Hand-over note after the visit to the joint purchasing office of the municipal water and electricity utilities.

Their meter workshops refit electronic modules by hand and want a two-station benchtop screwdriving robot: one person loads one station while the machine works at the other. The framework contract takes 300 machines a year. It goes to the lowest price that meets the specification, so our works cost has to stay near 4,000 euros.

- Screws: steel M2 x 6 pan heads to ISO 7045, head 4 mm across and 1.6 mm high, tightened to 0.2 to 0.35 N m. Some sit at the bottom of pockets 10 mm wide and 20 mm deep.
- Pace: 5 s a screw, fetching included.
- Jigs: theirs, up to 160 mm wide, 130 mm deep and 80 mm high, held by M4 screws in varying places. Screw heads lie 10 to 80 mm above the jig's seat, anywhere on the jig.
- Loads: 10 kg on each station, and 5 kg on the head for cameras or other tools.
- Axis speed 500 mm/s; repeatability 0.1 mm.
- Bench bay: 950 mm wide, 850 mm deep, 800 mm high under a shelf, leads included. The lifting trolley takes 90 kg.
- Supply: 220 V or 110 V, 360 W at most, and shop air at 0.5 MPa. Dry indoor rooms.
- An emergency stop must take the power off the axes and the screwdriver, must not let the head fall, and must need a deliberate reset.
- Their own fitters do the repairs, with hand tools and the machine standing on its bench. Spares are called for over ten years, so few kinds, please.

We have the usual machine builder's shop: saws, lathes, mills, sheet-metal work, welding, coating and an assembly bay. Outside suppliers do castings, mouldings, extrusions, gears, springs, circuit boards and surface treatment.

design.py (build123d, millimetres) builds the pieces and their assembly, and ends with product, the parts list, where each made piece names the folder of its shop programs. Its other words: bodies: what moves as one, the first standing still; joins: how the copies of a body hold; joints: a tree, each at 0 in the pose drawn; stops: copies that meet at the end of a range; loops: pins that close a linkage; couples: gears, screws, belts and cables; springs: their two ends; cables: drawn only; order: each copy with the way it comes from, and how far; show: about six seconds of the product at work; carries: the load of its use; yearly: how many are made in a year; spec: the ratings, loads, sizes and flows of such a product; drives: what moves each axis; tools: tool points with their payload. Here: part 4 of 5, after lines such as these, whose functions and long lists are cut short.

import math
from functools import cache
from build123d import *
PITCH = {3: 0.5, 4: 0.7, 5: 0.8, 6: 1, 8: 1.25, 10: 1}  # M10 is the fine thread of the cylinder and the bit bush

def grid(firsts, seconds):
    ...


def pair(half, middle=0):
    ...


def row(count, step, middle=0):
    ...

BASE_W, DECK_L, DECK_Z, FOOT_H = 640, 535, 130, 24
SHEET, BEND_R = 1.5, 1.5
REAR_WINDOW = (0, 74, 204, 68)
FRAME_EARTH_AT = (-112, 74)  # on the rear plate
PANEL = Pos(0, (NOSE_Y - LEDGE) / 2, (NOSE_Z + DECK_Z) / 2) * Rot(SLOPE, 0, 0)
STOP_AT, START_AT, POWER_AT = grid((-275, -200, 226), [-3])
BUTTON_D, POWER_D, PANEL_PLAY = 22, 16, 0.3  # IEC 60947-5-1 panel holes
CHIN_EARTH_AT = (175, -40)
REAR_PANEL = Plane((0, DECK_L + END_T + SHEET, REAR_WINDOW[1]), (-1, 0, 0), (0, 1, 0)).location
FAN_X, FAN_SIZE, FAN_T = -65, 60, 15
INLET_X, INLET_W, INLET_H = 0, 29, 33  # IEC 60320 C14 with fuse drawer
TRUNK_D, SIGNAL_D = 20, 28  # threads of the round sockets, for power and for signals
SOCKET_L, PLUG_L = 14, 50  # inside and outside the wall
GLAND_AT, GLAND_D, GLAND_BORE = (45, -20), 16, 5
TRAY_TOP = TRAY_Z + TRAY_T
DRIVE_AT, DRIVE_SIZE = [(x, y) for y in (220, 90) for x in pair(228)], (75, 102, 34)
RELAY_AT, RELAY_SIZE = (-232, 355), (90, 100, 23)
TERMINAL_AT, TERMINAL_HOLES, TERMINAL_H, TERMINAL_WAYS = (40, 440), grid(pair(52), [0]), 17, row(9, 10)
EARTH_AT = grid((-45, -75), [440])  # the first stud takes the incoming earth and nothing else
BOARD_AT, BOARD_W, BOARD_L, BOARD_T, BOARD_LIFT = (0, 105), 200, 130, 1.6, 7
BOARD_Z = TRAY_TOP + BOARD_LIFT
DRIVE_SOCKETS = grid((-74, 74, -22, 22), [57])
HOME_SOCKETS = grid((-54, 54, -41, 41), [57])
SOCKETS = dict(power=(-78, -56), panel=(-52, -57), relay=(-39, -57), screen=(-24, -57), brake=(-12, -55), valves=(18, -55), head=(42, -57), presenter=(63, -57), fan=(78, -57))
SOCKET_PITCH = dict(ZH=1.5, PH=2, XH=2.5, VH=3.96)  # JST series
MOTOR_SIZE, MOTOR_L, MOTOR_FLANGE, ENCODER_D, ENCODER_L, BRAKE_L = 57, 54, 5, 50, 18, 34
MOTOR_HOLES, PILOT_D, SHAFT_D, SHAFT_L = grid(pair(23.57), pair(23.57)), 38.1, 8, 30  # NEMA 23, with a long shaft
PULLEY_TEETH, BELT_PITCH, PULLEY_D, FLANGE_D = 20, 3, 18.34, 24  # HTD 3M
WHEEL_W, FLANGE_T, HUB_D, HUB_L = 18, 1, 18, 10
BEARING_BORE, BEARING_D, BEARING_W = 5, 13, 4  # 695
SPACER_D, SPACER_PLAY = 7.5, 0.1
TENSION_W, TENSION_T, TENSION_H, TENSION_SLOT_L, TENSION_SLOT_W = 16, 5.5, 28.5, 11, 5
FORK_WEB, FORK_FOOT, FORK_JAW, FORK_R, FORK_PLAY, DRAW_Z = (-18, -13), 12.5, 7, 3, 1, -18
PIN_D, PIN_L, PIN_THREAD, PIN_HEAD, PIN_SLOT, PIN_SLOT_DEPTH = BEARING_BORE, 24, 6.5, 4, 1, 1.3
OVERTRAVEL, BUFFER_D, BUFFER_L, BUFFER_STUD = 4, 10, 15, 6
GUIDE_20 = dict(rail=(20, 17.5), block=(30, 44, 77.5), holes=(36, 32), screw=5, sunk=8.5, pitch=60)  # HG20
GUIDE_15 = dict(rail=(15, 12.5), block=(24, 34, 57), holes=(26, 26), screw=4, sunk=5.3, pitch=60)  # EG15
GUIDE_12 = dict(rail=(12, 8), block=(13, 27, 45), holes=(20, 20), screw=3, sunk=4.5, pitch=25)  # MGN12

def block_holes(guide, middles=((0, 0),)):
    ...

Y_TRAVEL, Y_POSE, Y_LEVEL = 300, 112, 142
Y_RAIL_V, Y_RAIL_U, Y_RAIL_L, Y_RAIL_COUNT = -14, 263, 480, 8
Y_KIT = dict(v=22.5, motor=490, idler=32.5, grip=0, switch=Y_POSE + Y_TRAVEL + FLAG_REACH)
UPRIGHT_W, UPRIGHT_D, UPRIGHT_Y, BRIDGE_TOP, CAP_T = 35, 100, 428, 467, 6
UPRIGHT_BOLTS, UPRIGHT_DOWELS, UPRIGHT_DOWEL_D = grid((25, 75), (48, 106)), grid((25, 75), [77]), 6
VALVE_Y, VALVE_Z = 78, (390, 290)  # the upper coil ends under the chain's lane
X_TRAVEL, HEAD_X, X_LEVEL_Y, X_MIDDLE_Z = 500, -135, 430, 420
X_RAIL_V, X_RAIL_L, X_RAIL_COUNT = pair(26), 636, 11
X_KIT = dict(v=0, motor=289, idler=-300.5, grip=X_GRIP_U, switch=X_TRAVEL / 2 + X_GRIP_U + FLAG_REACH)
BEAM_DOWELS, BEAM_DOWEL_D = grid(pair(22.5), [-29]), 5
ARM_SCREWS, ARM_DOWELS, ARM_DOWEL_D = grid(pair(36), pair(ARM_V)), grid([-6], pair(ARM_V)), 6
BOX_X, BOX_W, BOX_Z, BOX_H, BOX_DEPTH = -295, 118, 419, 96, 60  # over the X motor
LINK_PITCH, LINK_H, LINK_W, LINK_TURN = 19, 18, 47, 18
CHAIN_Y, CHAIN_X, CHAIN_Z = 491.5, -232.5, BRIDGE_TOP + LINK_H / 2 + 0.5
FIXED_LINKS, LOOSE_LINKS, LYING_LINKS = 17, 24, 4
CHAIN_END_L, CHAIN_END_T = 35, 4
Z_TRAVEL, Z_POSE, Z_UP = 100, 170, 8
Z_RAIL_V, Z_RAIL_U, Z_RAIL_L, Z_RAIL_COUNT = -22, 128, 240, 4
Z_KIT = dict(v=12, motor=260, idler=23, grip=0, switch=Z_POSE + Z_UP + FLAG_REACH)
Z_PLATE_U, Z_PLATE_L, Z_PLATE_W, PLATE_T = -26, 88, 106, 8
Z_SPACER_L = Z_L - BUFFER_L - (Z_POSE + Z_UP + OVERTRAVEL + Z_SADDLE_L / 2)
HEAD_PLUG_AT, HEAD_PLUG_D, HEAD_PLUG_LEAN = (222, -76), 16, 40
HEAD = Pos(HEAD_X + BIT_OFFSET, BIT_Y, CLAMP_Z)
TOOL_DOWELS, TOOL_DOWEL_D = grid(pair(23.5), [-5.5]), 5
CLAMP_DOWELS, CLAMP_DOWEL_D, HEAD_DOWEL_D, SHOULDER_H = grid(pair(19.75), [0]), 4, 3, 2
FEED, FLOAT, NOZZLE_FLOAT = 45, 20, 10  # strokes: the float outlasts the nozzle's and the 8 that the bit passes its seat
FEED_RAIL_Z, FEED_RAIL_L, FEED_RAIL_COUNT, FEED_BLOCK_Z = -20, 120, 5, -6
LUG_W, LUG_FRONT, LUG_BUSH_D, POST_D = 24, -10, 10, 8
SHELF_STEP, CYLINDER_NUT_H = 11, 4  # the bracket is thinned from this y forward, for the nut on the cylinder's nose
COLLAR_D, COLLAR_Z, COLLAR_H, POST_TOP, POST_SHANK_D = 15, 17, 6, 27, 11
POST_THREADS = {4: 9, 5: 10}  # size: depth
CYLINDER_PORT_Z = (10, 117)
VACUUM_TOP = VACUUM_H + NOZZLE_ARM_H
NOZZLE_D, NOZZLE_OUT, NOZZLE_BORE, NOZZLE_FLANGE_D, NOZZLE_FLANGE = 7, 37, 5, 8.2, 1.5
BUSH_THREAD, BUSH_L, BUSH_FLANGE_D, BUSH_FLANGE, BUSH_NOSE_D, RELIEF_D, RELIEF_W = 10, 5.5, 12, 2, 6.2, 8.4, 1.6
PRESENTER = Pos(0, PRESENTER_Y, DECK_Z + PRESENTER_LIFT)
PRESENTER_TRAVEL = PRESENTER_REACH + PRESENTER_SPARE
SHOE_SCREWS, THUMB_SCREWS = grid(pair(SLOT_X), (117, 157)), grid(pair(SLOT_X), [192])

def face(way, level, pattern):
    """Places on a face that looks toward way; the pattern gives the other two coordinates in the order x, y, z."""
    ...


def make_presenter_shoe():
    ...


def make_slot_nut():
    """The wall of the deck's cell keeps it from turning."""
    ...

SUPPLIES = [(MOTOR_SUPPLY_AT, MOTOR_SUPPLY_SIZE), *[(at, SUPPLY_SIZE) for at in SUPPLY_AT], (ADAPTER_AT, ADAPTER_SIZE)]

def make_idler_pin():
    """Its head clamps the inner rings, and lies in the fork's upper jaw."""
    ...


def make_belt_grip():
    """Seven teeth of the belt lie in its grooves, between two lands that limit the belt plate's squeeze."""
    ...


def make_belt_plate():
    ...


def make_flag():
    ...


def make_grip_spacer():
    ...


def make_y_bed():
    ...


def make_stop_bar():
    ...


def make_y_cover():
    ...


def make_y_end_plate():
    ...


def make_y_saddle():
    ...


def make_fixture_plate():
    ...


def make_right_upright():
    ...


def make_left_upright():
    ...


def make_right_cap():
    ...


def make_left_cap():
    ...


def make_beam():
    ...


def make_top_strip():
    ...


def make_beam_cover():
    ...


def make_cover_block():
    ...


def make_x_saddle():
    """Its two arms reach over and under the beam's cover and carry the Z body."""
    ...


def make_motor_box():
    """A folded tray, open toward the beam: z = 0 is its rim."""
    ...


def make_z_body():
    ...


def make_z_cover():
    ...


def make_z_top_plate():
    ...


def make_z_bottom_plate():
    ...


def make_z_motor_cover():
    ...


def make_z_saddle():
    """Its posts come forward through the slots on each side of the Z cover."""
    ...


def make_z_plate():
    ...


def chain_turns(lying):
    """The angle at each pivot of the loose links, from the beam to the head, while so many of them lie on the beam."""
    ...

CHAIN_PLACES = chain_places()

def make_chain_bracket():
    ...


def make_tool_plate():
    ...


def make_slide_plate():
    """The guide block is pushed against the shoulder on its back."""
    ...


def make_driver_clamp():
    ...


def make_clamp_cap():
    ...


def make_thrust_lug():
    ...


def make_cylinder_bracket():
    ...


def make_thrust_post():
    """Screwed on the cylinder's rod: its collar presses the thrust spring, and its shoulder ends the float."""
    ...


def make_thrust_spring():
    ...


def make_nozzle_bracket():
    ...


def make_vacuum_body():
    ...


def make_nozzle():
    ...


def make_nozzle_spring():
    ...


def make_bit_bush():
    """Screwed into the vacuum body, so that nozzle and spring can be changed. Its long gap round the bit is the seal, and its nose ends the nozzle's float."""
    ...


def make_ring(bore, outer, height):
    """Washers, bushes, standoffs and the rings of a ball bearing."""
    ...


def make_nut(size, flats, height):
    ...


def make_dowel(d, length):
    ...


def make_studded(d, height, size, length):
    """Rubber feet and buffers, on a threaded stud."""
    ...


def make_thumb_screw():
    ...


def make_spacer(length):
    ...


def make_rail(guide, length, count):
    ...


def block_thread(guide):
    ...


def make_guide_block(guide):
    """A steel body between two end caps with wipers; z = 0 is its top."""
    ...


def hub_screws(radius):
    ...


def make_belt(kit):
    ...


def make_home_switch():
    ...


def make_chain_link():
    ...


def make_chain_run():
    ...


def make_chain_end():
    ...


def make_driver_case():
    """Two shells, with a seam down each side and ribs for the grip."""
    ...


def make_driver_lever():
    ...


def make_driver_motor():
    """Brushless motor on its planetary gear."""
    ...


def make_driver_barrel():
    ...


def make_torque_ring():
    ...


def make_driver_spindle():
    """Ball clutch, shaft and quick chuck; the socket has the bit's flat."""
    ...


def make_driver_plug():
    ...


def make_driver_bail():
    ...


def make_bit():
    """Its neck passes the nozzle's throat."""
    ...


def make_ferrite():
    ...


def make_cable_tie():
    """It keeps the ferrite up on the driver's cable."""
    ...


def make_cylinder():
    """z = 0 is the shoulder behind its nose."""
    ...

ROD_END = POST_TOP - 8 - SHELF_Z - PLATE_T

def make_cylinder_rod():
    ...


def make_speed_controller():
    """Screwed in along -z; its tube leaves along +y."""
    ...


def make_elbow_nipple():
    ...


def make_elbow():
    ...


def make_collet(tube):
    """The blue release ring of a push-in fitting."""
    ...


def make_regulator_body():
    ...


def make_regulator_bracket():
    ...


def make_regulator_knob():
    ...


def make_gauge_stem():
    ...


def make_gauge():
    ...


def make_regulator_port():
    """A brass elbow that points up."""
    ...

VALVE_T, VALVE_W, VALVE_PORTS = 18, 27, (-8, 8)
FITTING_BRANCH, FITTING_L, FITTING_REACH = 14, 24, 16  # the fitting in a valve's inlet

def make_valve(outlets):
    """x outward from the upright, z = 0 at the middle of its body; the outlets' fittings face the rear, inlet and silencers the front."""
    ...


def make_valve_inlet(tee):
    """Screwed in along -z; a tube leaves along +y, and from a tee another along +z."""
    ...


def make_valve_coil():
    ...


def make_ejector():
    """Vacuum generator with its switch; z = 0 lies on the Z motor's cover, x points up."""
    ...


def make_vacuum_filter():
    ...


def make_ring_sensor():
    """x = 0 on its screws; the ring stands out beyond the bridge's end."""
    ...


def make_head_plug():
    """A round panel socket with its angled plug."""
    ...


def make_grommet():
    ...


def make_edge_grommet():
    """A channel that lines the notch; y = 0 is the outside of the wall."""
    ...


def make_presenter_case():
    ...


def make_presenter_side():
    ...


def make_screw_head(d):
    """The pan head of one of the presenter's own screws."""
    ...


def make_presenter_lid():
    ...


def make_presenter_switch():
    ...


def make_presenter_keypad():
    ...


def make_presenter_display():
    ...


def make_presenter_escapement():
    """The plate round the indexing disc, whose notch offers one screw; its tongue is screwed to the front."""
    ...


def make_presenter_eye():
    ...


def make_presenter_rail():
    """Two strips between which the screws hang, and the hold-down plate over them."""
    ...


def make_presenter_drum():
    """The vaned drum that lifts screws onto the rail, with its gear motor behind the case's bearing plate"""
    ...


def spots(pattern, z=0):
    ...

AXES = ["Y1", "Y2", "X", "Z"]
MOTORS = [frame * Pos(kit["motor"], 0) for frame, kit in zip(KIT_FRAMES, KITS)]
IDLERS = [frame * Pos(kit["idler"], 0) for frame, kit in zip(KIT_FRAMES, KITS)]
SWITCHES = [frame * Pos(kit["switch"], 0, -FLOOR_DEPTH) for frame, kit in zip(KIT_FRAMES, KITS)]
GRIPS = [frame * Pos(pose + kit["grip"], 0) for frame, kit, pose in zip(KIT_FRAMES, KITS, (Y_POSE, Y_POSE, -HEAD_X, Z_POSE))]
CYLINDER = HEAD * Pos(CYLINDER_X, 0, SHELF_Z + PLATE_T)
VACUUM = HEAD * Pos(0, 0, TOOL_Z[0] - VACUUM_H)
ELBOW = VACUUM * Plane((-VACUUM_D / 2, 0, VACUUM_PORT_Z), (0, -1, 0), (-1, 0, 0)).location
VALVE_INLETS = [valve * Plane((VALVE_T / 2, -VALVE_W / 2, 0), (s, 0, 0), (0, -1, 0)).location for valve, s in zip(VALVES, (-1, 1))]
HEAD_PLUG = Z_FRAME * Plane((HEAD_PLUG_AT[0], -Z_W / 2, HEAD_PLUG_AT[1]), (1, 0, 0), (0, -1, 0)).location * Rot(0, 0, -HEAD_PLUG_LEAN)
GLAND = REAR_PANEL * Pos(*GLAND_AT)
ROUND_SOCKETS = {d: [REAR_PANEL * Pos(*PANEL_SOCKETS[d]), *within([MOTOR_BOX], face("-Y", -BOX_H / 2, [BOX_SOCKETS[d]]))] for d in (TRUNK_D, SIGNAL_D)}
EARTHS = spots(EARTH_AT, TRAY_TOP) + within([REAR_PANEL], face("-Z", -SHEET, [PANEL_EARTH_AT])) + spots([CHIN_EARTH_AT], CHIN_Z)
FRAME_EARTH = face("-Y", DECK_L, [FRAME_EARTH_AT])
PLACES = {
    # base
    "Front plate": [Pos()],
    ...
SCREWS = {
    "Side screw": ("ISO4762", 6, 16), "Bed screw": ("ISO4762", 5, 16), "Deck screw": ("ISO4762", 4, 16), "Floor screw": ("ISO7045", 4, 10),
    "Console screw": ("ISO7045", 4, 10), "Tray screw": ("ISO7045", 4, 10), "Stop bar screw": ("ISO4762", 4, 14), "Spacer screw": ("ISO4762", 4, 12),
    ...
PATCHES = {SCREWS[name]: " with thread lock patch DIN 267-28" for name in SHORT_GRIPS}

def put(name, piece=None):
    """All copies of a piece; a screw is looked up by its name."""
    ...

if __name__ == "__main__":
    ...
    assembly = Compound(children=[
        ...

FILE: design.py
        *put("Idler spacer", make_ring(BEARING_BORE + SPACER_PLAY, SPACER_D, WHEEL_W - 2 * BEARING_W)),  # Idler spacer
        *put("Idler collar", make_ring(BEARING_BORE + SPACER_PLAY, SPACER_D, FORK_PLAY)),  # Idler collar
        *put("Idler pin", make_idler_pin()),  # Idler pin
        *put("Home switch", make_home_switch()),  # Home switch
        *put("Switch screw"),  # Switch screw
        *put("Belt grip", make_belt_grip()),  # Belt grip
        *put("Belt plate", make_belt_plate()),  # Belt plate
        *put("Flag", make_flag()),  # Flag
        *put("Belt screw"),  # Belt screw
        *put("Y bed", make_y_bed()),  # Y bed
        *put("Y rail", make_rail(GUIDE_20, Y_RAIL_L, Y_RAIL_COUNT)),  # Y rail
        *put("Y rail screw"),  # Y rail screw
        *put("Y block", make_guide_block(GUIDE_20)),  # Y block
        *put("Y block screw"),  # Y block screw
        *put("Y belt", make_belt(Y_KIT)),  # Y belt
        *put("Y draw screw"),  # Y draw screw
        *put("Stop bar", make_stop_bar()),  # Stop bar
        *put("Stop bar screw"),  # Stop bar screw
        *put("Y buffer", make_studded(BUFFER_D, BUFFER_L, 4, BUFFER_STUD)),  # Y buffer
        *put("Y saddle", make_y_saddle()),  # Y saddle
        *put("Y grip screw"),  # Y grip screw
        *put("Y cover", make_y_cover()),  # Y cover
        *put("Y end plate", make_y_end_plate()),  # Y end plate
        *put("Y end screw"),  # Y end screw
        *put("Fixture plate", make_fixture_plate()),  # Fixture plate
        *put("Fixture screw"),  # Fixture screw
        *put("Left upright", make_left_upright()),  # Left upright
        *put("Right upright", make_right_upright()),  # Right upright
        *put("Upright dowel", make_dowel(UPRIGHT_DOWEL_D, 20)),  # Upright dowel
        *put("Upright bolt"),  # Upright bolt
        *put("Beam bolt"),  # Beam bolt
        *put("Beam dowel", make_dowel(BEAM_DOWEL_D, 16)),  # Beam dowel
        *put("X draw screw"),  # X draw screw
        *put("X buffer", make_studded(BUFFER_D, BUFFER_L, 4, BUFFER_STUD)),  # X buffer
        *put("Left cap", make_left_cap()),  # Left cap
        *put("Right cap", make_right_cap()),  # Right cap
        *put("Cap screw"),  # Cap screw
        *put("Beam", make_beam()),  # Beam
        *put("X rail", make_rail(GUIDE_15, X_RAIL_L, X_RAIL_COUNT)),  # X rail
        *put("X rail screw"),  # X rail screw
        *put("X block", make_guide_block(GUIDE_15)),  # X block
        *put("X block screw"),  # X block screw
        *put("X belt", make_belt(X_KIT)),  # X belt
        *put("X saddle", make_x_saddle()),  # X saddle
        *put("Grip spacer", make_grip_spacer()),  # Grip spacer
        *put("Spacer screw"),  # Spacer screw
        *put("X grip screw"),  # X grip screw
        *put("Arm dowel", make_dowel(ARM_DOWEL_D, 16)),  # Arm dowel
        *put("Top strip", make_top_strip()),  # Top strip
        *put("Strip screw"),  # Strip screw
        *put("Beam cover", make_beam_cover()),  # Beam cover
        *put("Cover block", make_cover_block()),  # Cover block
        *put("Beam cover screw"),  # Beam cover screw
        *put("Motor box", make_motor_box()),  # Motor box
        *put("Box spacer", make_spacer(BOX_DEPTH)),  # Box spacer
        *put("Box screw"),  # Box screw
        *put("Edge grommet", make_edge_grommet()),  # Edge grommet
        *put("Grommet", make_grommet()),  # Grommet
        *put("Ring sensor", make_ring_sensor()),  # Ring sensor
        *put("Sensor screw"),  # Sensor screw
        *put("Chain run", make_chain_run()),  # Chain run
        *put("Chain link", make_chain_link()),  # Chain link
        *put("Chain end", make_chain_end()),  # Chain end
        *put("Chain foot screw"),  # Chain foot screw
        *put("Regulator bracket", make_regulator_bracket()),  # Regulator bracket
        *put("Regulator screw"),  # Regulator screw
        *put("Regulator", make_regulator_body()),  # Regulator
        *put("Regulator ring", make_ring(24, 36, 8)),  # Regulator ring
        *put("Regulator knob", make_regulator_knob()),  # Regulator knob
        *put("Gauge stem", make_gauge_stem()),  # Gauge stem
        *put("Gauge", make_gauge()),  # Gauge
        *put("Gauge dial", make_ring(2, 36, 1)),  # Gauge dial
        *put("Regulator port", make_regulator_port()),  # Regulator port
        *put("Regulator collet", make_collet(6)),  # Regulator collet
        *put("Feed valve", make_valve(VALVE_PORTS)),  # Feed valve
        *put("Feed coil", make_valve_coil()),  # Feed coil
        *put("Air tee", make_valve_inlet(tee=True)),  # Air tee
        *put("Suction valve", make_valve(VALVE_PORTS[1:])),  # Suction valve
        *put("Suction coil", make_valve_coil()),  # Suction coil
        *put("Air elbow", make_valve_inlet(tee=False)),  # Air elbow
        *put("Valve screw"),  # Valve screw
        *put("Z body", make_z_body()),  # Z body
        *put("Z mount screw"),  # Z mount screw
        *put("Z rail", make_rail(GUIDE_15, Z_RAIL_L, Z_RAIL_COUNT)),  # Z rail
        *put("Z rail screw"),  # Z rail screw
        *put("Z block", make_guide_block(GUIDE_15)),  # Z block
        *put("Z block screw"),  # Z block screw
        *put("Z belt", make_belt(Z_KIT)),  # Z belt
        *put("Z saddle", make_z_saddle()),  # Z saddle
        *put("Z grip screw"),  # Z grip screw
        *put("Z top plate", make_z_top_plate()),  # Z top plate
        *put("Z bottom plate", make_z_bottom_plate()),  # Z bottom plate
        *put("Z draw screw"),  # Z draw screw
        *put("Buffer spacer", make_spacer(Z_SPACER_L)),  # Buffer spacer
        *put("Z buffer", make_studded(BUFFER_D, BUFFER_L, 4, BUFFER_STUD)),  # Z buffer
        *put("Z end screw"),  # Z end screw
        *put("Z motor cover", make_z_motor_cover()),  # Z motor cover
        *put("Head plug", make_head_plug()),  # Head plug
        *put("Head plug nut", make_nut(HEAD_PLUG_D, 19, 3)),  # Head plug nut
        *put("Z cover", make_z_cover()),  # Z cover
        *put("Z cover screw"),  # Z cover screw
        *put("Chain bracket", make_chain_bracket()),  # Chain bracket
        *put("Bracket screw"),  # Bracket screw
        *put("Chain head screw"),  # Chain head screw
        *put("Chain nut", make_nut(3, 5.5, 2.4)),  # Chain nut
        *put("Vacuum generator", make_ejector()),  # Vacuum generator
        *put("Vacuum filter", make_vacuum_filter()),  # Vacuum filter
        *put("Generator screw"),  # Generator screw
        *put("Z plate", make_z_plate()),  # Z plate
        *put("Z plate screw"),  # Z plate screw
        *put("Tool plate", make_tool_plate()),  # Tool plate
        *put("Tool plate screw"),  # Tool plate screw
        *put("Tool plate dowel", make_dowel(TOOL_DOWEL_D, 16)),  # Tool plate dowel
        *put("Head dowel", make_dowel(HEAD_DOWEL_D, 10)),  # Head dowel
        *put("Feed rail", make_rail(GUIDE_12, FEED_RAIL_L, FEED_RAIL_COUNT)),  # Feed rail
        *put("Feed rail screw"),  # Feed rail screw
        *put("Feed block", make_guide_block(GUIDE_12)),  # Feed block
        *put("Slide plate", make_slide_plate()),  # Slide plate
        *put("Slide screw"),  # Slide screw
        *put("Clamp dowel", make_dowel(CLAMP_DOWEL_D, 12)),  # Clamp dowel
        *put("Driver clamp", make_driver_clamp()),  # Driver clamp
        *put("Clamp screw"),  # Clamp screw
        *put("Clamp cap", make_clamp_cap()),  # Clamp cap
        *put("Pinch screw"),  # Pinch screw
        *put("Thrust lug", make_thrust_lug()),  # Thrust lug
        *put("Lug bush", make_ring(POST_D, LUG_BUSH_D, PLATE_T)),  # Lug bush
        *put("Lug screw"),  # Lug screw
        *put("Cylinder bracket", make_cylinder_bracket()),  # Cylinder bracket
        *put("Cylinder bracket screw"),  # Cylinder bracket screw
        *put("Cylinder nut", make_nut(10, 14, CYLINDER_NUT_H)),  # Cylinder nut
        *put("Cylinder", make_cylinder()),  # Cylinder
        *put("Cylinder rod", make_cylinder_rod()),  # Cylinder rod
        *put("Speed controller", make_speed_controller()),  # Speed controller
        *put("Rod nut", make_nut(5, 8, 2.5)),  # Rod nut
        *put("Thrust post", make_thrust_post()),  # Thrust post
        *put("Thrust spring", make_thrust_spring()),  # Thrust spring
        *put("Post washer", make_ring(4.3, 12, 1)),  # Post washer
        *put("Post screw"),  # Post screw
        *put("Driver case", make_driver_case()),  # Driver case
        *put("Driver lever", make_driver_lever()),  # Driver lever
        *put("Driver motor", make_driver_motor()),  # Driver motor
        *put("Driver barrel", make_driver_barrel()),  # Driver barrel
        *put("Torque ring", make_torque_ring()),  # Torque ring
        *put("Driver spindle", make_driver_spindle()),  # Driver spindle
        *put("Driver plug", make_driver_plug()),  # Driver plug
        *put("Driver bail", make_driver_bail()),  # Driver bail
        *put("Bit", make_bit()),  # Bit
        *put("Ferrite", make_ferrite()),  # Ferrite
        *put("Cable tie", make_cable_tie()),  # Cable tie
        *put("Nozzle bracket", make_nozzle_bracket()),  # Nozzle bracket
        *put("Nozzle bracket screw"),  # Nozzle bracket screw
        *put("Nozzle set screw"),  # Nozzle set screw
        *put("Vacuum body", make_vacuum_body()),  # Vacuum body
        *put("Nozzle", make_nozzle()),  # Nozzle
        *put("Nozzle spring", make_nozzle_spring()),  # Nozzle spring
        *put("Bit bush", make_bit_bush()),  # Bit bush
        *put("Elbow nipple", make_elbow_nipple()),  # Elbow nipple
        *put("Vacuum elbow", make_elbow()),  # Vacuum elbow
        *put("Elbow collet", make_collet(4)),  # Elbow collet
        *put("Presenter case", make_presenter_case()),  # Presenter case
        *put("Presenter lid", make_presenter_lid()),  # Presenter lid
        *put("Presenter switch", make_presenter_switch()),  # Presenter switch
        *put("Presenter keypad", make_presenter_keypad()),  # Presenter keypad
        *put("Presenter display", make_presenter_display()),  # Presenter display
        *put("Presenter escapement", make_presenter_escapement()),  # Presenter escapement
        *put("Presenter rail", make_presenter_rail()),  # Presenter rail
        *put("Presenter drum", make_presenter_drum()),  # Presenter drum
        *put("Presenter side", make_presenter_side()),  # Presenter side
        *put("Presenter eye", make_presenter_eye()),  # Presenter eye
        *put("Presenter screw", make_screw_head(5.6)),  # Presenter screw
        *put("Presenter front screw", make_screw_head(8)),  # Presenter front screw
        *put("Presenter shoe", make_presenter_shoe()),  # Presenter shoe
        *put("Shoe screw"),  # Shoe screw
        *put("Thumb washer", make_ring(4.3, 9, 0.8)),  # Thumb washer
        *put("Thumb screw", make_thumb_screw()),  # Thumb screw
        *put("Slot nut", make_slot_nut()),  # Slot nut
    ])


# ================================================================ pieces
MADE = {
    ("aluminium 6063-T6", "anodised aluminium"): (
        "Left side", "Right side", "Outer deck", "Left inner deck", "Right inner deck", "Y bed", "Y cover", "Left upright", "Right upright", "Beam", "Beam cover",
        "Z body", "Z motor cover"),
    ("aluminium 6061-T6", "anodised aluminium"): (
        "Front plate", "Rear plate", "Belt grip", "Grip spacer", "Y saddle", "Fixture plate", "Left cap", "Right cap", "Cover block", "X saddle", "Z top plate",
        "Z bottom plate", "Z saddle", "Z plate", "Tool plate", "Slide plate", "Driver clamp", "Clamp cap", "Thrust lug", "Cylinder bracket", "Nozzle bracket", "Stop bar"),
    ("aluminium 5052-H32", "anodised aluminium"): ("Y end plate", "Top strip", "Z cover", "Presenter shoe"),
    ("steel DC01", "#dcdee0 paint"): ("Console", "Console lug", "Console cheek", "Floor", "Motor box", "Chain bracket"),
    ("steel DC01", "zinc steel"): ("Tray", "Rear panel", "Belt plate", "Flag"),
    ("mild steel S235", "zinc steel"): ("Tension block", "Slot nut"),
    ("stainless steel 303", "stainless steel"): ("Idler pin", "Thrust post", "Nozzle"),
    ("brass C360", "nickel"): ("Vacuum body",),
    ("phosphor bronze", "bronze"): ("Bit bush",),
    ("stainless steel 304", "stainless steel"): ("Thrust spring", "Nozzle spring"),
    ("FR4", "green plastic"): ("Controller board",),
}

STANDARD = {
    **{name: f"{standard} M{size}x{length}" + PATCHES.get((standard, size, length), "") for name, (standard, size, length) in SCREWS.items()},
    "Screen stud": "STUD M3x10", "Earth stud": "STUD M4x12", "Tray standoff": "STANDOFF M4x8", "Board standoff": "STANDOFF M3x10",
    "Screen nut": "ISO4032 M3", "Panel nut": "ISO4032 M3", "Chain nut": "ISO4032 M3", "Earth nut": "ISO4032 M4", "Rod nut": "ISO4035 M5",
    "Tension washer": "ISO7089 M4", "Thumb washer": "ISO7089 M4",
    "Upright dowel": "ISO2338 6x20", "Arm dowel": "ISO2338 6x16", "Beam dowel": "ISO2338 5x16",
    "Tool plate dowel": "ISO2338 5x16", "Clamp dowel": "ISO2338 4x12", "Head dowel": "ISO2338 3x10",
}

STEEL, BLACK, RUBBER, ALLOY = ("steel", "steel"), ("PA6", "black plastic"), ("rubber", "black rubber"), ("aluminium", "aluminium")
PLATED, STAINLESS, BLUE = ("brass", "nickel"), ("stainless steel 304", "stainless steel"), ("acetal (POM)", "#2456c8 plastic")
# each bought unit, and for each of its parts: material, finish, grams
UNITS = {
    "closed-loop stepper motor NEMA 23, 1.2 N m, 4 A, 1000-line encoder, shaft 8 x 30 for 170 N radial": {"Motor": ("steel", "black paint", 620), "Motor rotor": (*STEEL, 285)},
    "closed-loop stepper motor NEMA 23, 1.2 N m, 4 A, 1000-line encoder, shaft 8 x 30 for 170 N radial, with power-off brake 1.5 N m, 24 V 4 W": {
        "Z motor": ("steel", "black paint", 1000), "Z motor rotor": (*STEEL, 300)},
    "timing pulley HTD 3M, 20 teeth, bore 8, two set screws": {"Pulley": (*ALLOY, 16)},
    "timing idler HTD 3M, 20 teeth, on two shielded ball bearings, bore 5": {
        "Idler": (*ALLOY, 8), "Bearing outer ring": (*STEEL, 1.6), "Bearing inner ring": (*STEEL, 0.8), "Idler spacer": (*STEEL, 2), "Idler collar": (*STEEL, 0.2)},
    "endless steel-corded timing belt HTD 975-3M-15": {"Y belt": ("TPU", "black rubber", 45)},
    "endless steel-corded timing belt HTD 1239-3M-15": {"X belt": ("TPU", "black rubber", 56)},
    "endless steel-corded timing belt HTD 534-3M-15": {"Z belt": ("TPU", "black rubber", 26)},
    "linear guide HG20, rail 480, two blocks": {"Y rail": (*STEEL, 1060), "Y block": (*STEEL, 300)},
    "linear guide EG15, rail 636, two blocks": {"X rail": (*STEEL, 795), "X block": (*STEEL, 150)},
    "linear guide EG15, rail 240, two blocks": {"Z rail": (*STEEL, 300), "Z block": (*STEEL, 150)},
    "linear guide MGN12, rail 120, one block": {"Feed rail": (*STEEL, 78), "Feed block": (*STEEL, 54)},
    "slotted optical sensor 24 V, NPN": {"Home switch": (*BLACK, 4)},
    "urethane buffer 10 x 15, 95 Shore A, for 2.2 J in 4 mm, stud M4": {f"{axis} buffer": ("TPU", "black rubber", 2.5) for axis in "XYZ"},
    "rubber machine foot 36 x 24, stud M8": {"Foot": (*RUBBER, 45)},
    "pull dowel DIN 7979 4 x 20": {"Bed dowel": (*STEEL, 1.7)},
    "steel hexagon spacer M4 x 45": {"Buffer spacer": (*STEEL, 15)},
    "hexagon spacer M4 x 60": {"Box spacer": (*PLATED, 21)},
    "knurled thumb screw DIN 464 M4 x 16": {"Thumb screw": (*STEEL, 9)},
    "toothed lock washer DIN 6797 M4": {"Toothed washer": (*STEEL, 0.2)},
    "wide washer ISO 7093 M4": {"Post washer": (*STEEL, 1)},
    "plain bearing bush 8 x 10 x 8": {"Lug bush": ("sintered bronze", "bronze", 2)},
    "cable chain 15 x 38, least radius 30": {"Chain run": (*BLACK, 150), "Chain link": (*BLACK, 8), "Chain end": (*BLACK, 9)},
    "touchscreen 5.7 inch, 24 V 5 W, RS232": {"Touchscreen": ("glass", "#14182a plastic", 320)},
    "self-adhesive screen bezel film": {"Screen surround": ("PC", "#1668d0 plastic", 4)},
    "emergency stop 22 mm, two closed contacts, 250 V 5 A": {"Stop switch": (*BLACK, 45), "Stop button": ("PC", "#e0393e plastic", 12)},
    "push button 22 mm, two open contacts, 250 V 5 A": {"Start switch": ("zinc", "chrome", 40), "Start button": ("PC", "#157a58 plastic", 3)},
    "latching power switch 16 mm, two poles, 250 V 10 A": {"Power switch": (*BLACK, 10), "Power button": ("PC", "#12b04a plastic", 1)},
    "panel nut M22 x 1": {"Button nut": (*BLACK, 2)},
    "panel nut M16 x 1": {"Power nut": (*BLACK, 1)},
    "brass panel nut M16 x 1": {"Head plug nut": (*PLATED, 3)},
    "cylinder nose nut M10 x 1, 14 across flats": {"Cylinder nut": (*STEEL, 3)},
    "enclosed power supply 110/220 V to 36 V 200 W, with feet and terminal cover": {"Motor supply": (*ALLOY, 660)},
    "enclosed power supply 110/220 V to 24 V 50 W, with feet and terminal cover": {"Logic supply": (*ALLOY, 230)},
    "enclosed power supply 110/220 V to 30 V 50 W, with feet and terminal cover": {"Driver supply": (*ALLOY, 230)},
    "enclosed power supply 110/220 V to 15 V 25 W, with feet and terminal cover": {"Presenter supply": (*ALLOY, 160)},
    "closed-loop stepper drive 20-50 V 6 A": {"Stepper drive": ("aluminium", "black paint", 280)},
    "safety relay 24 V 2.5 W, two channels, monitored reset, three force-guided contacts of 8 A and a signal contact": {"Stop relay": ("PA6 V0", "yellow plastic", 210)},
    "finger-safe push-in terminal block, nine ways, 600 V 15 A": {"Terminal block": ("PA6 V0", "black plastic", 70)},
    "keyed round socket and plug M20, 12 poles of 5 A, with cable clamp and grommet": {"Trunk socket": ("zinc", "nickel", 18), "Trunk plug": ("zinc", "black paint", 45)},
    "keyed round socket and plug M28, 26 poles for signals, with cable clamp and grommet": {"Signal socket": ("zinc", "nickel", 35), "Signal plug": ("zinc", "black paint", 75)},
    "brass panel nut M20 x 1": {"Trunk nut": (*PLATED, 5)},
    "brass panel nut M28 x 1": {"Signal nut": (*PLATED, 7)},
    "mains inlet IEC 60320 C14 with 10 A filter and slow fuse 6.3 A": {"Mains inlet": ("PA6 V0", "black plastic", 75)},
    "fan 60 x 15, 24 V 2 W": {"Fan": (*BLACK, 35)},
    "cable gland M16 x 1.5": {"Cable gland": (*BLACK, 8)},
    "gland nut M16 x 1.5": {"Gland nut": (*BLACK, 2)},
    "cable grommet 4 x 8": {"Grommet": (*RUBBER, 0.3)},
    "open grommet for a notch 23 wide": {"Edge grommet": (*RUBBER, 1.3)},
    "cable tie 2.5 x 100": {"Cable tie": ("PA6", "white plastic", 0.2)},
    "keyed round plug and socket M16, 4 poles of 6 A and 12 for signals": {"Head plug": ("PA6", "#c8281e plastic", 25)},
    "ferrite sleeve, bore 7": {"Ferrite": ("ferrite", "black plastic", 45)},
    "inductive ring sensor 24 V, bore 7": {"Ring sensor": (*BLACK, 45)},
    "screwdriver gear motor, brushless, 30 V 45 W, 1000 rpm, with ball clutch 0.04-0.39 N m, clutch switch and cross bit for M2, shank 4": {
        "Driver case": ("ABS", "#f4551e plastic", 70), "Driver lever": (*BLACK, 5), "Driver motor": (*STEEL, 190), "Driver barrel": (*ALLOY, 45),
        "Torque ring": (*BLACK, 10), "Driver spindle": ("steel", "blackened steel", 60), "Driver plug": (*PLATED, 10), "Driver bail": (*STAINLESS, 2),
        "Bit": (*STEEL, 10)},
    "miniature air cylinder, bore 16, stroke 45, rod M5, nose M10 x 1": {"Cylinder": (*STAINLESS, 70), "Cylinder rod": (*STAINLESS, 25)},
    "speed controller M5, tube 4": {"Speed controller": (*PLATED, 9)},
    "push-in elbow M5, tube 4": {"Elbow nipple": ("brass", "brass", 3), "Vacuum elbow": (*BLACK, 1.5), "Elbow collet": (*BLUE, 1)},
    "air regulator 0.9 MPa with gauge and bracket": {
        "Regulator": ("zinc", "black paint", 130), "Regulator bracket": ("steel", "black paint", 35), "Regulator ring": ("ABS", "#d8322a plastic", 5), "Regulator knob": (*BLACK, 12),
        "Gauge stem": ("brass", "brass", 8), "Gauge": ("steel", "black paint", 50), "Gauge dial": ("acrylic", "white plastic", 2), "Regulator port": ("brass", "brass", 18), "Regulator collet": (*BLUE, 1)},
    "solenoid valve 5/2 with spring return, 24 V 3 W, with silencers and outlets for tube 4": {"Feed valve": (*ALLOY, 80), "Feed coil": (*BLACK, 45)},
    "solenoid valve 3/2, 24 V 3 W, with silencer and outlet for tube 4": {"Suction valve": (*ALLOY, 70), "Suction coil": (*BLACK, 45)},
    "push-in run tee M5, tube 6": {"Air tee": (*BLACK, 8)},
    "push-in elbow M5, tube 6": {"Air elbow": (*BLACK, 7)},
    "vacuum generator with filter and vacuum switch 24 V": {"Vacuum generator": (*BLACK, 70), "Vacuum filter": ("PC", "clear", 10)},
    "rotary screw presenter 15 V 1 A, M1 to M5, with rail and disc for M2": {
        "Presenter case": ("steel", "#e4e5e6 paint", 1550), "Presenter side": ("steel", "black paint", 400), "Presenter lid": ("acrylic", "#3a3034 plastic", 15),
        "Presenter switch": (*BLACK, 5), "Presenter keypad": ("PC", "#1f6fd0 plastic", 4), "Presenter display": ("glass", "#39424a plastic", 1),
        "Presenter escapement": (*STAINLESS, 38), "Presenter eye": (*BLUE, 3), "Presenter rail": (*STAINLESS, 62), "Presenter drum": (*STAINLESS, 520),
        "Presenter screw": (*STAINLESS, 0.3), "Presenter front screw": (*STAINLESS, 0.8)},
}


def threads(male, d, places, length, pitch=None):
    """Threads that run from each place into its face."""
    ends = [(place.position, (place * Pos(0, 0, -length)).position) for place in places]
    return [{"male": male, "d": d, "pitch": pitch or PITCH[d], "from": list(a), "to": list(b)} for a, b in ends]


def stud(d, length, pitch=None, top=0):
    return threads(True, d, [Pos(0, 0, top)], length, pitch)


def nut(d, height, pitch):
    return threads(False, d, [Pos(0, 0, height)], height, pitch)


GUIDE_BLOCKS = {"Y block": GUIDE_20, "X block": GUIDE_15, "Z block": GUIDE_15, "Feed block": GUIDE_12}
THREADS = {
    **{name: threads(False, guide["screw"], spots(block_holes(guide)), block_thread(guide)) for name, guide in GUIDE_BLOCKS.items()},
    **{f"{axis} buffer": stud(4, BUFFER_STUD) for axis in "XYZ"}, "Foot": stud(8, 14), "Thumb screw": stud(4, 16),
    **{name: stud(4, 6) + threads(False, 4, [Pos(0, 0, length)], 10) for name, length in (("Box spacer", BOX_DEPTH), ("Buffer spacer", Z_SPACER_L))},
    "Pulley": threads(False, 4, hub_screws(HUB_D / 2), (HUB_D - SHAFT_D) / 2),
    "Stop switch": stud(BUTTON_D, 14, 1), "Start switch": stud(BUTTON_D, 14, 1), "Button nut": nut(BUTTON_D, 4, 1),
    "Power switch": stud(POWER_D, 14, 1), "Power nut": nut(POWER_D, 4, 1),
    "Cable gland": stud(GLAND_D, 9, 1.5), "Gland nut": nut(GLAND_D, 5, 1.5),
    "Head plug": stud(HEAD_PLUG_D, 14, 1), "Head plug nut": nut(HEAD_PLUG_D, 3, 1),
    "Trunk socket": stud(TRUNK_D, SOCKET_L, 1), "Trunk nut": nut(TRUNK_D, 3, 1), "Signal socket": stud(SIGNAL_D, SOCKET_L, 1), "Signal nut": nut(SIGNAL_D, 3, 1),
    **{name: threads(False, 5, face("-Y", -VALVE_W / 2, [(VALVE_T / 2, 0)]), 5) for name in ("Feed valve", "Suction valve")},
    "Air tee": stud(5, 4), "Air elbow": stud(5, 4), "Cylinder nut": nut(10, CYLINDER_NUT_H, 1),
    "Cylinder": stud(10, PLATE_T) + threads(False, 5, face("-Y", -9, grid([0], CYLINDER_PORT_Z)), 5),
    "Cylinder rod": stud(5, 14, top=ROD_END + 14), "Speed controller": stud(5, 4), "Elbow nipple": stud(5, 4.5),
    "Presenter case": threads(False, 4, face("-Z", 0, SHOE_SCREWS), 8),
    "Thrust post": threads(False, 5, [Pos(0, 0, POST_TOP)], POST_THREADS[5]),
    "Idler pin": stud(5, PIN_THREAD, top=PIN_THREAD - PIN_L),
    "Tension block": threads(False, 5, [Pos(0, 0, TENSION_T)], TENSION_T),
    "Vacuum body": threads(False, BUSH_THREAD, [Pos(0, 0, VACUUM_TOP)], BUSH_L + PITCH[BUSH_THREAD]),
    "Bit bush": stud(BUSH_THREAD, BUSH_L - RELIEF_W, top=VACUUM_TOP - RELIEF_W),
}

PIECES = {
    **{name: {"folder": name.lower().replace(" ", "_"), "material": material, "finish": finish} for (material, finish), names in MADE.items() for name in names},
    **{name: {"bought": bought} for name, bought in STANDARD.items()},
    **{name: {"bought": bought, "material": material, "finish": finish, "grams": grams} for bought, parts in UNITS.items() for name, (material, finish, grams) in parts.items()},
}
for name, listed in THREADS.items():
    PIECES[name]["threads"] = listed


# ================================================================ bodies and joints
def share(k, of, *names):
    """The copies of each piece, dealt into equal shares: the share with the number k, counted from 0."""
    return [f"{name}-{n + 1}" for name in names for n in range(len(PLACES[name])) if n * of // len(PLACES[name]) == k]


def every(*names):
    return share(0, 1, *names)


def unit(part):
    """The names of all the parts of the unit that this one belongs to."""
    return next(list(parts) for parts in UNITS.values() if part in parts)


def between(first, last):
    names = list(PLACES)
    return names[names.index(first):names.index(last) + 1]


def place_of(copy):
    name, number = copy.rsplit("-", 1)
    return PLACES[name][int(number) - 1]


def way_of(place, local=(0, 0, 1)):
    return [round(c, 6) + 0 for c in (place * Pos(*local)).position - place.position]


MOTOR_PARTS = [share(k, 3, "Motor", "Motor rotor") for k in range(3)] + [every("Z motor", "Z motor rotor")]
KIT_FIXED = ("Motor screw", "Tension block", "Tension washer", "Tension screw", "Bearing inner ring", "Idler spacer", "Idler collar", "Idler pin", "Home switch", "Switch screw")
KIT_GRIP = ("Belt grip", "Belt plate", "Flag", "Belt screw")
TABLE = ("Y block", "Y block screw", "Y saddle", "Y grip screw", "Fixture plate", "Fixture screw")
Z_MOVING = ("Z block", "Z block screw", "Z saddle", "Z grip screw", "Z plate", "Z plate screw")
CARRIERS, MOVERS, BELTS = ["frame", "frame", "frame", "carriage"], ["table 1", "table 2", "carriage", "slide"], every("Y belt", "X belt", "Z belt")
BODIES = {
    "frame": [],
    **{MOVERS[k]: share(k, 2, *TABLE) + share(k, 4, *KIT_GRIP) for k in (0, 1)},
    "carriage": every("X block", "X block screw", *between("X saddle", "Arm dowel"), "Chain end", "Z motor", *[n for n in between("Z body", "Z plate") if n not in Z_MOVING])
    + share(2, 4, *KIT_GRIP) + share(3, 4, *KIT_FIXED)
    + every("Ferrite", "Cable tie"),  # they hang on the driver's cable, and sway with it
    "slide": every(*Z_MOVING, *between("Tool plate", "Feed rail screw"), *between("Cylinder bracket", "Cylinder"), "Speed controller", *between("Nozzle bracket", "Vacuum body"), *between("Nozzle spring", "Elbow collet"))
    + share(3, 4, *KIT_GRIP),
    "rod": every("Cylinder rod", *between("Rod nut", "Post screw")),
    "driver": every(*between("Feed block", "Lug screw"), *[n for n in unit("Driver case") if n not in ("Driver spindle", "Bit")]),
    "spindle": every("Driver spindle", "Bit"),
    "nozzle": every("Nozzle"),
    "presenter": every(*between("Presenter case", "Slot nut")),
    **{f"{axis} rotor": MOTOR_PARTS[k][1:] + share(k, 4, "Pulley", "Pulley set screw") for k, axis in enumerate(AXES)},
    **{f"{axis} idler": share(k, 4, "Idler", "Bearing outer ring") for k, axis in enumerate(AXES)},
    **{f"link {k}": [copy] for k, copy in enumerate(every("Chain link"))},
}
LINKS = [f"link {k}" for k in range(LOOSE_LINKS)] + ["carriage"]

JOINS = [
    *[[copy, "Console-1", "weld"] for copy in every("Console lug")],  # TIG, from inside
    ["Screen surround-1", "Console-1", "glue"],
    *[[copy, host + "-1", "press"] for name, host in (("Screen stud", "Console"), ("Tray standoff", "Floor"), ("Board standoff", "Tray"), ("Arm dowel", "X saddle"), ("Beam dowel", "Beam"),
                                                     ("Lug bush", "Thrust lug"), ("Tool plate dowel", "Tool plate"), ("Head dowel", "Tool plate"), ("Clamp dowel", "Slide plate")) for copy in every(name)],
    *[[copy, host + "-1", "press"] for copy, host in zip(every("Earth stud"), ("Tray", "Tray", "Rear panel", "Console"))],
    *[[copy, host + "-1", "press"] for name, hosts in (("Upright dowel", ("Left side", "Right side")), ("Bed dowel", ("Front plate", "Rear plate")))
      for k, host in enumerate(hosts) for copy in share(k, 2, name)],
    ["Vacuum elbow-1", "Elbow nipple-1", "press"],
    ["Driver barrel-1", "Clamp cap-1", "clamp"],
]

UP, DOWN, FRONT, REAR, LEFTWARD, RIGHTWARD = (0, 0, 1), (0, 0, -1), (0, -1, 0), (0, 1, 0), (-1, 0, 0), (1, 0, 0)
STROKES = {"Y1": [0, Y_TRAVEL], "Y2": [0, Y_TRAVEL], "X": [-X_TRAVEL / 2 - HEAD_X, X_TRAVEL / 2 - HEAD_X], "Z": [Z_UP - Z_TRAVEL, Z_UP]}
RANGES = {axis: [low - OVERTRAVEL, high + OVERTRAVEL] for axis, (low, high) in STROKES.items()}
SLIDE_WAYS = [REAR, REAR, RIGHTWARD, UP]
LEAD = PULLEY_TEETH * BELT_PITCH  # mm a turn


def joint(name, kind, on, moves, place, axis, **more):
    return {"name": name, "type": kind, "on": on, "moves": moves, "at": list(place.position), "axis": list(axis), **more}


JOINTS = [
    *[joint(axis, "slide", CARRIERS[k], MOVERS[k], GRIPS[k], SLIDE_WAYS[k], range=RANGES[axis]) for k, axis in enumerate(AXES)],
    joint("feed", "slide", "slide", "rod", CYLINDER, UP, range=[-FEED, 0]),
    joint("float", "slide", "rod", "driver", PLACES["Feed block"][0], UP, range=[0, FLOAT]),
    joint("spindle", "hinge", "driver", "spindle", HEAD, DOWN),
    joint("nozzle", "slide", "slide", "nozzle", VACUUM, UP, range=[0, NOZZLE_FLOAT]),
    joint("presenter", "slide", "frame", "presenter", PRESENTER, REAR, range=[-PRESENTER_TRAVEL, 0], holds_by=["Slot nut-1", "Left inner deck-1"]),
    *[joint(f"{axis} {wheel}", "hinge", CARRIERS[k], f"{axis} {wheel}", places[k], way_of(places[k])) for wheel, places in (("rotor", MOTORS), ("idler", IDLERS)) for k, axis in enumerate(AXES)],
    *[joint(f"chain {k}", "hinge", LINKS[k], LINKS[k - 1], CHAIN_PLACES[k], REAR, range=[min(0, -turn), 2 * LINK_TURN - turn], limp=True)
      for k, turn in list(enumerate(chain_turns(LYING_LINKS)))[:0:-1]],
]

STOPS = [(axis, at, saddle, buffer) for axis, saddle, buffers in (
    ("Y1", "Y saddle-1", share(0, 2, "Y buffer")), ("Y2", "Y saddle-2", share(1, 2, "Y buffer")),
    ("X", "Grip spacer-1", every("X buffer")), ("Z", "Z saddle-1", every("Z buffer"))) for at, buffer in zip(RANGES[axis], buffers)] + [
    ("feed", -FEED, "Cylinder rod-1", "Cylinder-1"), ("feed", 0, "Cylinder rod-1", "Cylinder-1"),
    ("float", 0, "Thrust lug-1", "Post washer-1"), ("float", FLOAT, "Lug bush-1", "Thrust post-1"),
    ("nozzle", 0, "Nozzle-1", "Vacuum body-1"), ("nozzle", NOZZLE_FLOAT, "Nozzle-1", "Bit bush-1"),
    ("presenter", -PRESENTER_TRAVEL, "Shoe screw-1", "Left inner deck-1"), ("presenter", 0, "Thumb screw-1", "Left inner deck-1"),
]

# The grip holds the run of the belt on the kit's +y side, so the pulley turns backward as the saddle nears the motor.
COUPLES = [couple for k, axis in enumerate(AXES) for couple in (
    {"follows": f"{axis} rotor", "drive": axis, "ratio": -360 / LEAD * Vector(SLIDE_WAYS[k]).dot(Vector(way_of(MOTORS[k], RIGHTWARD))),
     "between": share(k, 4, "Pulley", "Belt grip"), "belt": BELTS[k]},
    {"follows": f"{axis} idler", "drive": f"{axis} rotor", "between": share(k, 4, "Idler", "Pulley"), "belt": BELTS[k]})]


def spring_between(name, sizes, low, high):
    place = PLACES[name][0]
    return {"copy": name + "-1", "from": [low, list(place.position)], "to": [high, list((place * Pos(0, 0, sizes["fitted_length"])).position)]}


RUNNING_TORQUE, HOLDING_TORQUE, AIR_BAR, CYLINDER_BORE = 0.9, 1.2, 5, 16  # N m, running at 500 rpm on 36 V
BELT_RATED, BELT_PEAK = [int(torque * 2 * math.pi / LEAD * 1000) for torque in (RUNNING_TORQUE, HOLDING_TORQUE)]
FEED_FORCE = int(AIR_BAR / 10 * math.pi * CYLINDER_BORE**2 / 4)
DRIVES = [
    *[{"joint": axis, "by": MOTOR_PARTS[k], "rated": BELT_RATED, "peak": BELT_PEAK, "speed": 500, "brake": axis == "Z"} for k, axis in enumerate(AXES)],
    {"joint": "feed", "by": every("Cylinder", "Cylinder rod"), "rated": FEED_FORCE, "peak": FEED_FORCE, "speed": 300},
    {"joint": "spindle", "by": every("Driver motor", "Driver spindle"), "rated": 0.39, "peak": 0.39, "speed": 6000},
]

# The vacuum that holds a screw: from the nozzle's mouth, past the bit, to the elbow.
SUCTION = {"of": "air", "bar": 0.6, "in": list((VACUUM * Pos(0, 0, 8 - NOZZLE_OUT)).position), "out": list((ELBOW * Pos(0, 5, 12)).position), "bore": 2}

# ================================================================ electrics and air
# Mains, 110 or 220 V, 360 W, 5.5 A at most: inlet with filter and slow 6.3 A fuse, two-pole power switch, terminal block, four supplies, all in sheathed leads.
# Earth: the inlet to a stud of its own on the tray; from a second stud to rear panel, console and rear plate. Plates, sides, decks, beds and cheeks are bare at their screws.
# Stop: the stop button's two closed contacts are the two channels of the safety relay. It stays open until the button is released and the start button's second contact resets it.
# 36 V, 5.5 A, motor supply: the relay's first contact, then the four stepper drives (6 A peak; each motor takes 4 A a phase, in 0.75 mm2 cores).
# 30 V, 1.6 A, driver supply: the relay's second contact, the trunk, the chain, the screwdriver's own electronics, which the board starts and whose clutch switch it reads.
# 24 V, 2 A, logic supply: the board, and from it the relay, screen, fan, suction valve and all sensors.
# 24 V, 0.3 A, through the relay's third contact: the feed valve and Z's brake, each with its own output. Without it the brake closes, and the valve springs back and draws the bit in.
# 15 V, 1.6 A, presenter supply: the presenter, through its gland.
# Y1, Y2 motor and encoder: drives 1 and 2, a lead each inside the base. X: drive 3, trunk and signal lead. Z: drive 4, trunk and signal lead, chain, head plug; its brake: brake socket, trunk, chain, head plug.
# Pulse, direction and alarm: the board's four drive sockets. Home switches: its four home sockets, X and Z through the signal lead.
# Start button: panel socket. The relay's signal contact: relay socket. Vacuum switch, clutch, ring sensor, screw ready: head and presenter sockets, through the signal lead.
# Sockets with unlike pins take unlike plugs: drives XH 5, home switches XH 3, panel XH 2, relay XH 4, head XH 6, screen PH 4, fan PH 2, brake VH 2, valves VH 4, presenter ZH 2.
# Two made-up leads are plugged on from outside, between rear panel and motor box. Trunk, 12 x 0.75 mm2: two motors 8, 30 V 2, brake 2.
# Signal lead, 25 x 0.14 mm2 and screen: two encoders 12, 24 V 2, valves 3, home switches 2, run, clutch, vacuum, ring and ready 5.
# Air, 0.5 MPa: regulator, tee, the upper valve to both ends of the feed cylinder, the lower valve to the vacuum generator, its filter to the nozzle.
def point(body, at, way):
    return [body, [round(c, 2) for c in at], [round(c, 3) for c in Vector(way).normalized()]]


def bent(body, cut, *corners):
    """Straight runs, with each corner rounded from so far before it to so far behind it."""
    corners = [Vector(corner) for corner in corners]
    runs = [b - a for a, b in zip(corners, corners[1:])]
    room = [run.length / (2 if 0 < k < len(runs) - 1 else 1) - 0.6 for k, run in enumerate(runs)]
    points = [point(body, corners[0], runs[0])]
    for k, corner in enumerate(corners[1:-1]):
        back = min(cut, *room[k:k + 2])
        points += [point(body, corner - runs[k].normalized() * back, runs[k]), point(body, corner + runs[k + 1].normalized() * back, runs[k + 1])]
    return points + [point(body, corners[-1], runs[-1])]


def flowing(body, *spots):
    """A free curve through points, each with the way that it runs there."""
    return [point(body, spot[:3], spot[3:]) for spot in spots]


def through_chain(side):
    run = [point("frame", (x, CHAIN_Y + side, CHAIN_Z + 0.5), RIGHTWARD) for x in (CHAIN_X - CHAIN_END_L, CHAIN_PLACES[0].position.X - LINK_PITCH)]
    return run + [point(LINKS[k], (place * Pos(LINK_PITCH / 2 * (k < LOOSE_LINKS), side, 0)).position, way_of(place, RIGHTWARD)) for k, place in enumerate(CHAIN_PLACES) if k % 2 == LOOSE_LINKS % 2]


def cable(d, finish, *parts):
    return {"d": d, "finish": finish, "through": [spot for part in parts for spot in part]}


def wire(d, finish, first, level, last, *via):
    """A lead in the base that rises from one terminal, runs at one level and drops onto another."""
    return cable(d, finish, bent("frame", 22, first, *[(p[0], p[1], level) for p in (first, *via, last)], last))


def to_rear(d, finish, first, level, last):
    """A lead in the base that rises from a terminal and runs straight into the back of a socket."""
    return cable(d, finish, bent("frame", 22, first, (first[0], first[1], level), (last.X, last.Y - 70, level), last - (0, 30, 0), last))


def supply_terminal(at, size, x):
    return (at[0] + x, at[1] + size[1] / 2 - 7, TRAY_TOP + size[2] - 10)


def on_tray(at, height, x=0, y=0):
    return (at[0] + x, at[1] + y, TRAY_TOP + height)


def socket(at, pin=0):
    return (BOARD_AT[0] + at[0] + pin, BOARD_AT[1] + at[1], BOARD_Z + BOARD_T)


def drive_plug(k, y, power):
    outward = math.copysign(DRIVE_SIZE[0] / 2 - 6, DRIVE_AT[k][0])
    return on_tray(DRIVE_AT[k], DRIVE_SIZE[2] - 8, outward if power else -outward, y)


def behind_panel(at, depth):
    return [(PANEL * Pos(*at, -d)).position for d in (depth, depth + 14)]


BLACK_LEAD, GREY_LEAD, RED_LEAD, EARTH_LEAD, TUBE = "black rubber", "grey plastic", "red plastic", "#b8c820 plastic", "#f2f0ec plastic"
LOW_LEVEL, MAINS_LEVEL, SIGNAL_LEVEL, POWER_LEVEL = 75, 82, 90, 98
MAINS_IN = [supply_terminal(at, size, 10 - size[0] / 2) for at, size in SUPPLIES]
MOTOR_OUT, LOGIC_OUT, DRIVER_OUT, PRESENTER_OUT = [supply_terminal(at, size, size[0] / 2 - 10) for at, size in SUPPLIES]
MAINS_WAYS = [on_tray(TERMINAL_AT, TERMINAL_H - 2, x) for x in TERMINAL_WAYS]
RELAY_CONTROL, RELAY_POWER = [[on_tray(RELAY_AT, RELAY_SIZE[2] - 5, x, y) for x in row(4, 18)] for y in pair(RELAY_SIZE[1] / 2 - 7)]
INLET_BACK = (REAR_PANEL * Pos(INLET_X, 0, -45)).position
(TRUNK_IN, TRUNK_OUT), (SIGNAL_IN, SIGNAL_OUT) = [[(place * Pos(0, 0, -SOCKET_L)).position for place in ROUND_SOCKETS[d]] for d in (TRUNK_D, SIGNAL_D)]
TRUNK_ENDS, SIGNAL_ENDS = [[(place * Pos(0, 0, PLUG_L)).position for place in ROUND_SOCKETS[d]] for d in (TRUNK_D, SIGNAL_D)]
GLAND_X, _, GLAND_Z = GLAND.position
GROMMET, BOX_LANE = PLACES["Grommet"][0].position, UPRIGHT_Y + UPRIGHT_D + BOX_DEPTH - 5
VALVE_X, VALVE_MIDDLE = BASE_W / 2 + UPRIGHT_W + VALVE_T / 2, UPRIGHT_Y + VALVE_Y
VALVE_REAR, TEE_IN = VALVE_MIDDLE + VALVE_W / 2 + 12, (VALVE_INLETS[0] * Pos(0, 0, FITTING_L)).position
PLUG_TOP, PLUG_INSIDE = (HEAD_PLUG * Pos(13, 0, 13.5)).position, (HEAD_PLUG * Pos(0, 0, -14)).position
PLUG_WAY, CHAIN_EXIT_Z = way_of(HEAD_PLUG, LEFTWARD), CHAIN_PLACES[-1].position.Z


def to_signal_socket(x, z):
    """The end of a lead that runs along the back of the motor box."""
    return [(x, BOX_LANE, z), (SIGNAL_OUT.X + 6, BOX_LANE - 8, z), SIGNAL_OUT + (6, 6, 0)]


def behind_beam(port_z, y, rise):
    """An air tube from a valve, over the bridge's end and in a loop behind the beam, slack enough for the whole X travel, to the top of the head."""
    return [*flowing("frame", (VALVE_X, VALVE_REAR, port_z, 0, 1, 0), (VALVE_X + 22, y + 14, max(port_z + 30, 380), 0.4, 0, 1), (370, y + 4, 490 + rise, -0.6, -0.1, 0.8), (296, y, 527 + rise, -1, 0, 0), (232, y, 500 + rise, -1, 0, -0.9),
                     (110, y, 360 + rise, -1, 0, 0)),
            *flowing("carriage", (-14, y, 478 + rise, -1, 0, 1), (-68, y - 4, 530 + rise, -0.6, 0, 0.8), (-94 - rise, y - 18, 612, -0.05, -0.4, 1), (-88 - rise, 430, 668, 0.05, -1, 0.55), (-80 - rise, 345, 714, 0, -1, 0.15))]


CABLES = [
    # mains
    cable(6, BLACK_LEAD, bent("frame", 20, INLET_BACK, (0, 445, INLET_BACK.Z), (290, 445, MAINS_LEVEL), (290, 50, MAINS_LEVEL), (POWER_AT[0] + 4, 18, 66), *behind_panel((POWER_AT[0] + 4, POWER_AT[1]), 32)[::-1])),
    cable(6, BLACK_LEAD, bent("frame", 20, *behind_panel((POWER_AT[0] - 4, POWER_AT[1]), 32), (POWER_AT[0] - 4, 22, 70), (280, 62, MAINS_LEVEL), (280, TERMINAL_AT[1], MAINS_LEVEL), (*MAINS_WAYS[8][:2], MAINS_LEVEL), MAINS_WAYS[8])),
    cable(3, EARTH_LEAD, bent("frame", 15, INLET_BACK + (0, 0, -8), INLET_BACK + (0, -20, -8), (*EARTH_AT[0], INLET_BACK.Z - 8), on_tray(EARTH_AT[0], 9))),
    cable(3, EARTH_LEAD, bent("frame", 12, on_tray(EARTH_AT[1], 9), (*EARTH_AT[1], LOW_LEVEL), *[(EARTHS[2] * Pos(0, 0, z)).position for z in (40, 10.5)])),
    cable(3, EARTH_LEAD, bent("frame", 15, on_tray(EARTH_AT[1], 9), (*EARTH_AT[1], FRAME_EARTH_AT[1]), (FRAME_EARTH_AT[0], 480, FRAME_EARTH_AT[1]), (FRAME_EARTH[0] * Pos(0, 0, 3.6)).position)),
    cable(3, EARTH_LEAD, bent("frame", 15, on_tray(EARTH_AT[1], 9), (*EARTH_AT[1], LOW_LEVEL), (CHIN_EARTH_AT[0], 60, LOW_LEVEL), (*CHIN_EARTH_AT, LOW_LEVEL), (EARTHS[3] * Pos(0, 0, 10.5)).position)),
    *[wire(5, BLACK_LEAD, MAINS_WAYS[2 * k], MAINS_LEVEL, terminal) for k, terminal in enumerate(MAINS_IN)],
    # supplies and stop circuit
    wire(5, RED_LEAD, MOTOR_OUT, POWER_LEVEL, RELAY_POWER[0]),
    wire(4, RED_LEAD, DRIVER_OUT, POWER_LEVEL, RELAY_POWER[2]),
    *[wire(5, RED_LEAD, RELAY_POWER[1], POWER_LEVEL, drive_plug(k, -30, True)) for k in range(4)],
    to_rear(4, RED_LEAD, RELAY_POWER[3], POWER_LEVEL, TRUNK_IN + (-4, 0, 4)),
    wire(4, RED_LEAD, LOGIC_OUT, POWER_LEVEL, socket(SOCKETS["power"])),
    wire(4, RED_LEAD, socket(SOCKETS["relay"]), SIGNAL_LEVEL, RELAY_CONTROL[3]),
    to_rear(3, RED_LEAD, socket(SOCKETS["brake"]), POWER_LEVEL, TRUNK_IN + (4, 0, 4)),
    *[cable(3, RED_LEAD, bent("frame", 15, *behind_panel((x, STOP_AT[1]), 32), (x, 20, 60), (x, 40, SIGNAL_LEVEL), (*way[:2], SIGNAL_LEVEL), way))
      for x, way in zip((*pair(5, STOP_AT[0]), START_AT[0] - 6), RELAY_CONTROL)],
    *[cable(2, GREY_LEAD, bent("frame", 12, *behind_panel((START_AT[0] + 4 + side, START_AT[1]), 32), (START_AT[0] + 4 + side, 15, 56), (side - 160, 40, 70), (*socket(SOCKETS["panel"], side)[:2], 70), socket(SOCKETS["panel"], side)))
      for side in pair(SOCKET_PITCH["XH"] / 2)],
    cable(4, GREY_LEAD, bent("frame", 15, *behind_panel((SOCKETS["screen"][0], 20), 16), (*socket(SOCKETS["screen"])[:2], MAINS_LEVEL), socket(SOCKETS["screen"]))),
    *[cable(2, finish, bent("frame", 15, (REAR_PANEL * Pos(FAN_X - side, 0, -SHEET - FAN_T)).position, (side - FAN_X, 470, REAR_WINDOW[1]), (side - FAN_X, 440, SIGNAL_LEVEL),
                            (*socket(SOCKETS["fan"], side)[:2], SIGNAL_LEVEL), socket(SOCKETS["fan"], side))) for finish, side in zip((RED_LEAD, BLACK_LEAD), pair(SOCKET_PITCH["PH"] / 2))],
    # drives, motors and home switches
    *[wire(4, GREY_LEAD, socket(at), SIGNAL_LEVEL, drive_plug(k, 0, False)) for k, at in enumerate(DRIVE_SOCKETS)],
    *[cable(7, BLACK_LEAD, bent("frame", 24, drive_plug(k, 30, True), (*drive_plug(k, 30, True)[:2], SIGNAL_LEVEL), (motor.position.X + 12, 400, SIGNAL_LEVEL), (motor.position.X + 12, motor.position.Y - MOTOR_SIZE / 2, SIGNAL_LEVEL)))
      for k, motor in enumerate(MOTORS[:2])],
    *[to_rear(5, BLACK_LEAD, drive_plug(k, 30, True), SIGNAL_LEVEL, TRUNK_IN + (x, 0, -3)) for k, x in zip((2, 3), pair(3))],
    *[to_rear(4, GREY_LEAD, drive_plug(k, 30, False), SIGNAL_LEVEL, SIGNAL_IN + (x, 0, -5)) for k, x in zip((2, 3), pair(3))],
    *[wire(3, GREY_LEAD, tuple(switch.position), LOW_LEVEL, socket(at)) for switch, at in zip(SWITCHES[:2], HOME_SOCKETS)],
    *[to_rear(3, GREY_LEAD, socket(at), SIGNAL_LEVEL, SIGNAL_IN + (x, 0, 3)) for at, x in zip([*HOME_SOCKETS[2:], *[SOCKETS[name] for name in ("valves", "head", "presenter")]], row(5, 4))],
    # trunk and signal lead, and what leaves their sockets in the motor box
    cable(11, BLACK_LEAD, flowing("frame", (*TRUNK_ENDS[0], 0, 1, 0), (-124, 636, 92, -1, 0, 0.1), (-196, 625, 114, -0.8, -0.3, 0.55), (-239, 605, 163, -0.55, -0.3, 0.8), (-274, 585, 218, -0.4, -0.22, 0.9),
                                  (-290, 575, 263, -0.2, -0.13, 1), (*TRUNK_ENDS[1], 0, 0, 1))),
    cable(9, BLACK_LEAD, flowing("frame", (*SIGNAL_ENDS[0], 0, 1, 0), (-90, 645, 62, -1, 0, -0.45), (-270, 625, 40, -1, -0.25, 0), (-345, 585, 120, -0.1, -0.25, 1), (*SIGNAL_ENDS[1], 0, 0, 1))),
    cable(4, GREY_LEAD, bent("frame", 14, SIGNAL_OUT + (0, 9, 0), SIGNAL_OUT + (0, 9, 22), TRUNK_OUT + (-4, 4, 22), TRUNK_OUT + (-4, 4, 0))),
    cable(5, BLACK_LEAD, bent("frame", 16, TRUNK_OUT + (5, 2, 0), (TRUNK_OUT.X + 5, TRUNK_OUT.Y + 2, BOX_Z), (-243, TRUNK_OUT.Y + 2, BOX_Z), (-243, 538, BOX_Z), (MOTORS[2].position.X + MOTOR_SIZE / 2, 538, BOX_Z))),
    cable(4, GREY_LEAD, bent("frame", 13, SIGNAL_OUT + (3, -8, 0), (SIGNAL_OUT.X + 3, SIGNAL_OUT.Y - 8, X_MIDDLE_Z), (MOTORS[2].position.X - ENCODER_D / 2, SIGNAL_OUT.Y - 8, X_MIDDLE_Z))),
    cable(3, GREY_LEAD, bent("frame", 10, SWITCHES[2].position, *to_signal_socket(SWITCHES[2].position.X, X_MIDDLE_Z))),
    *[cable(3, BLACK_LEAD, bent("frame", 12, (VALVE_X, VALVE_MIDDLE + VALVE_W / 2 + 16, z + 51), (VALVE_X, 552, z + 51), (325, 552, 420 + lane), (296, 535, 420 + lane), (270, 508, 420 + lane), (-230, 508, 420 + lane),
                                (-256.5, 512, 420 + lane), *to_signal_socket(-256.5, 420 + lane))) for z, lane in zip(VALVE_Z, (7, -7))],
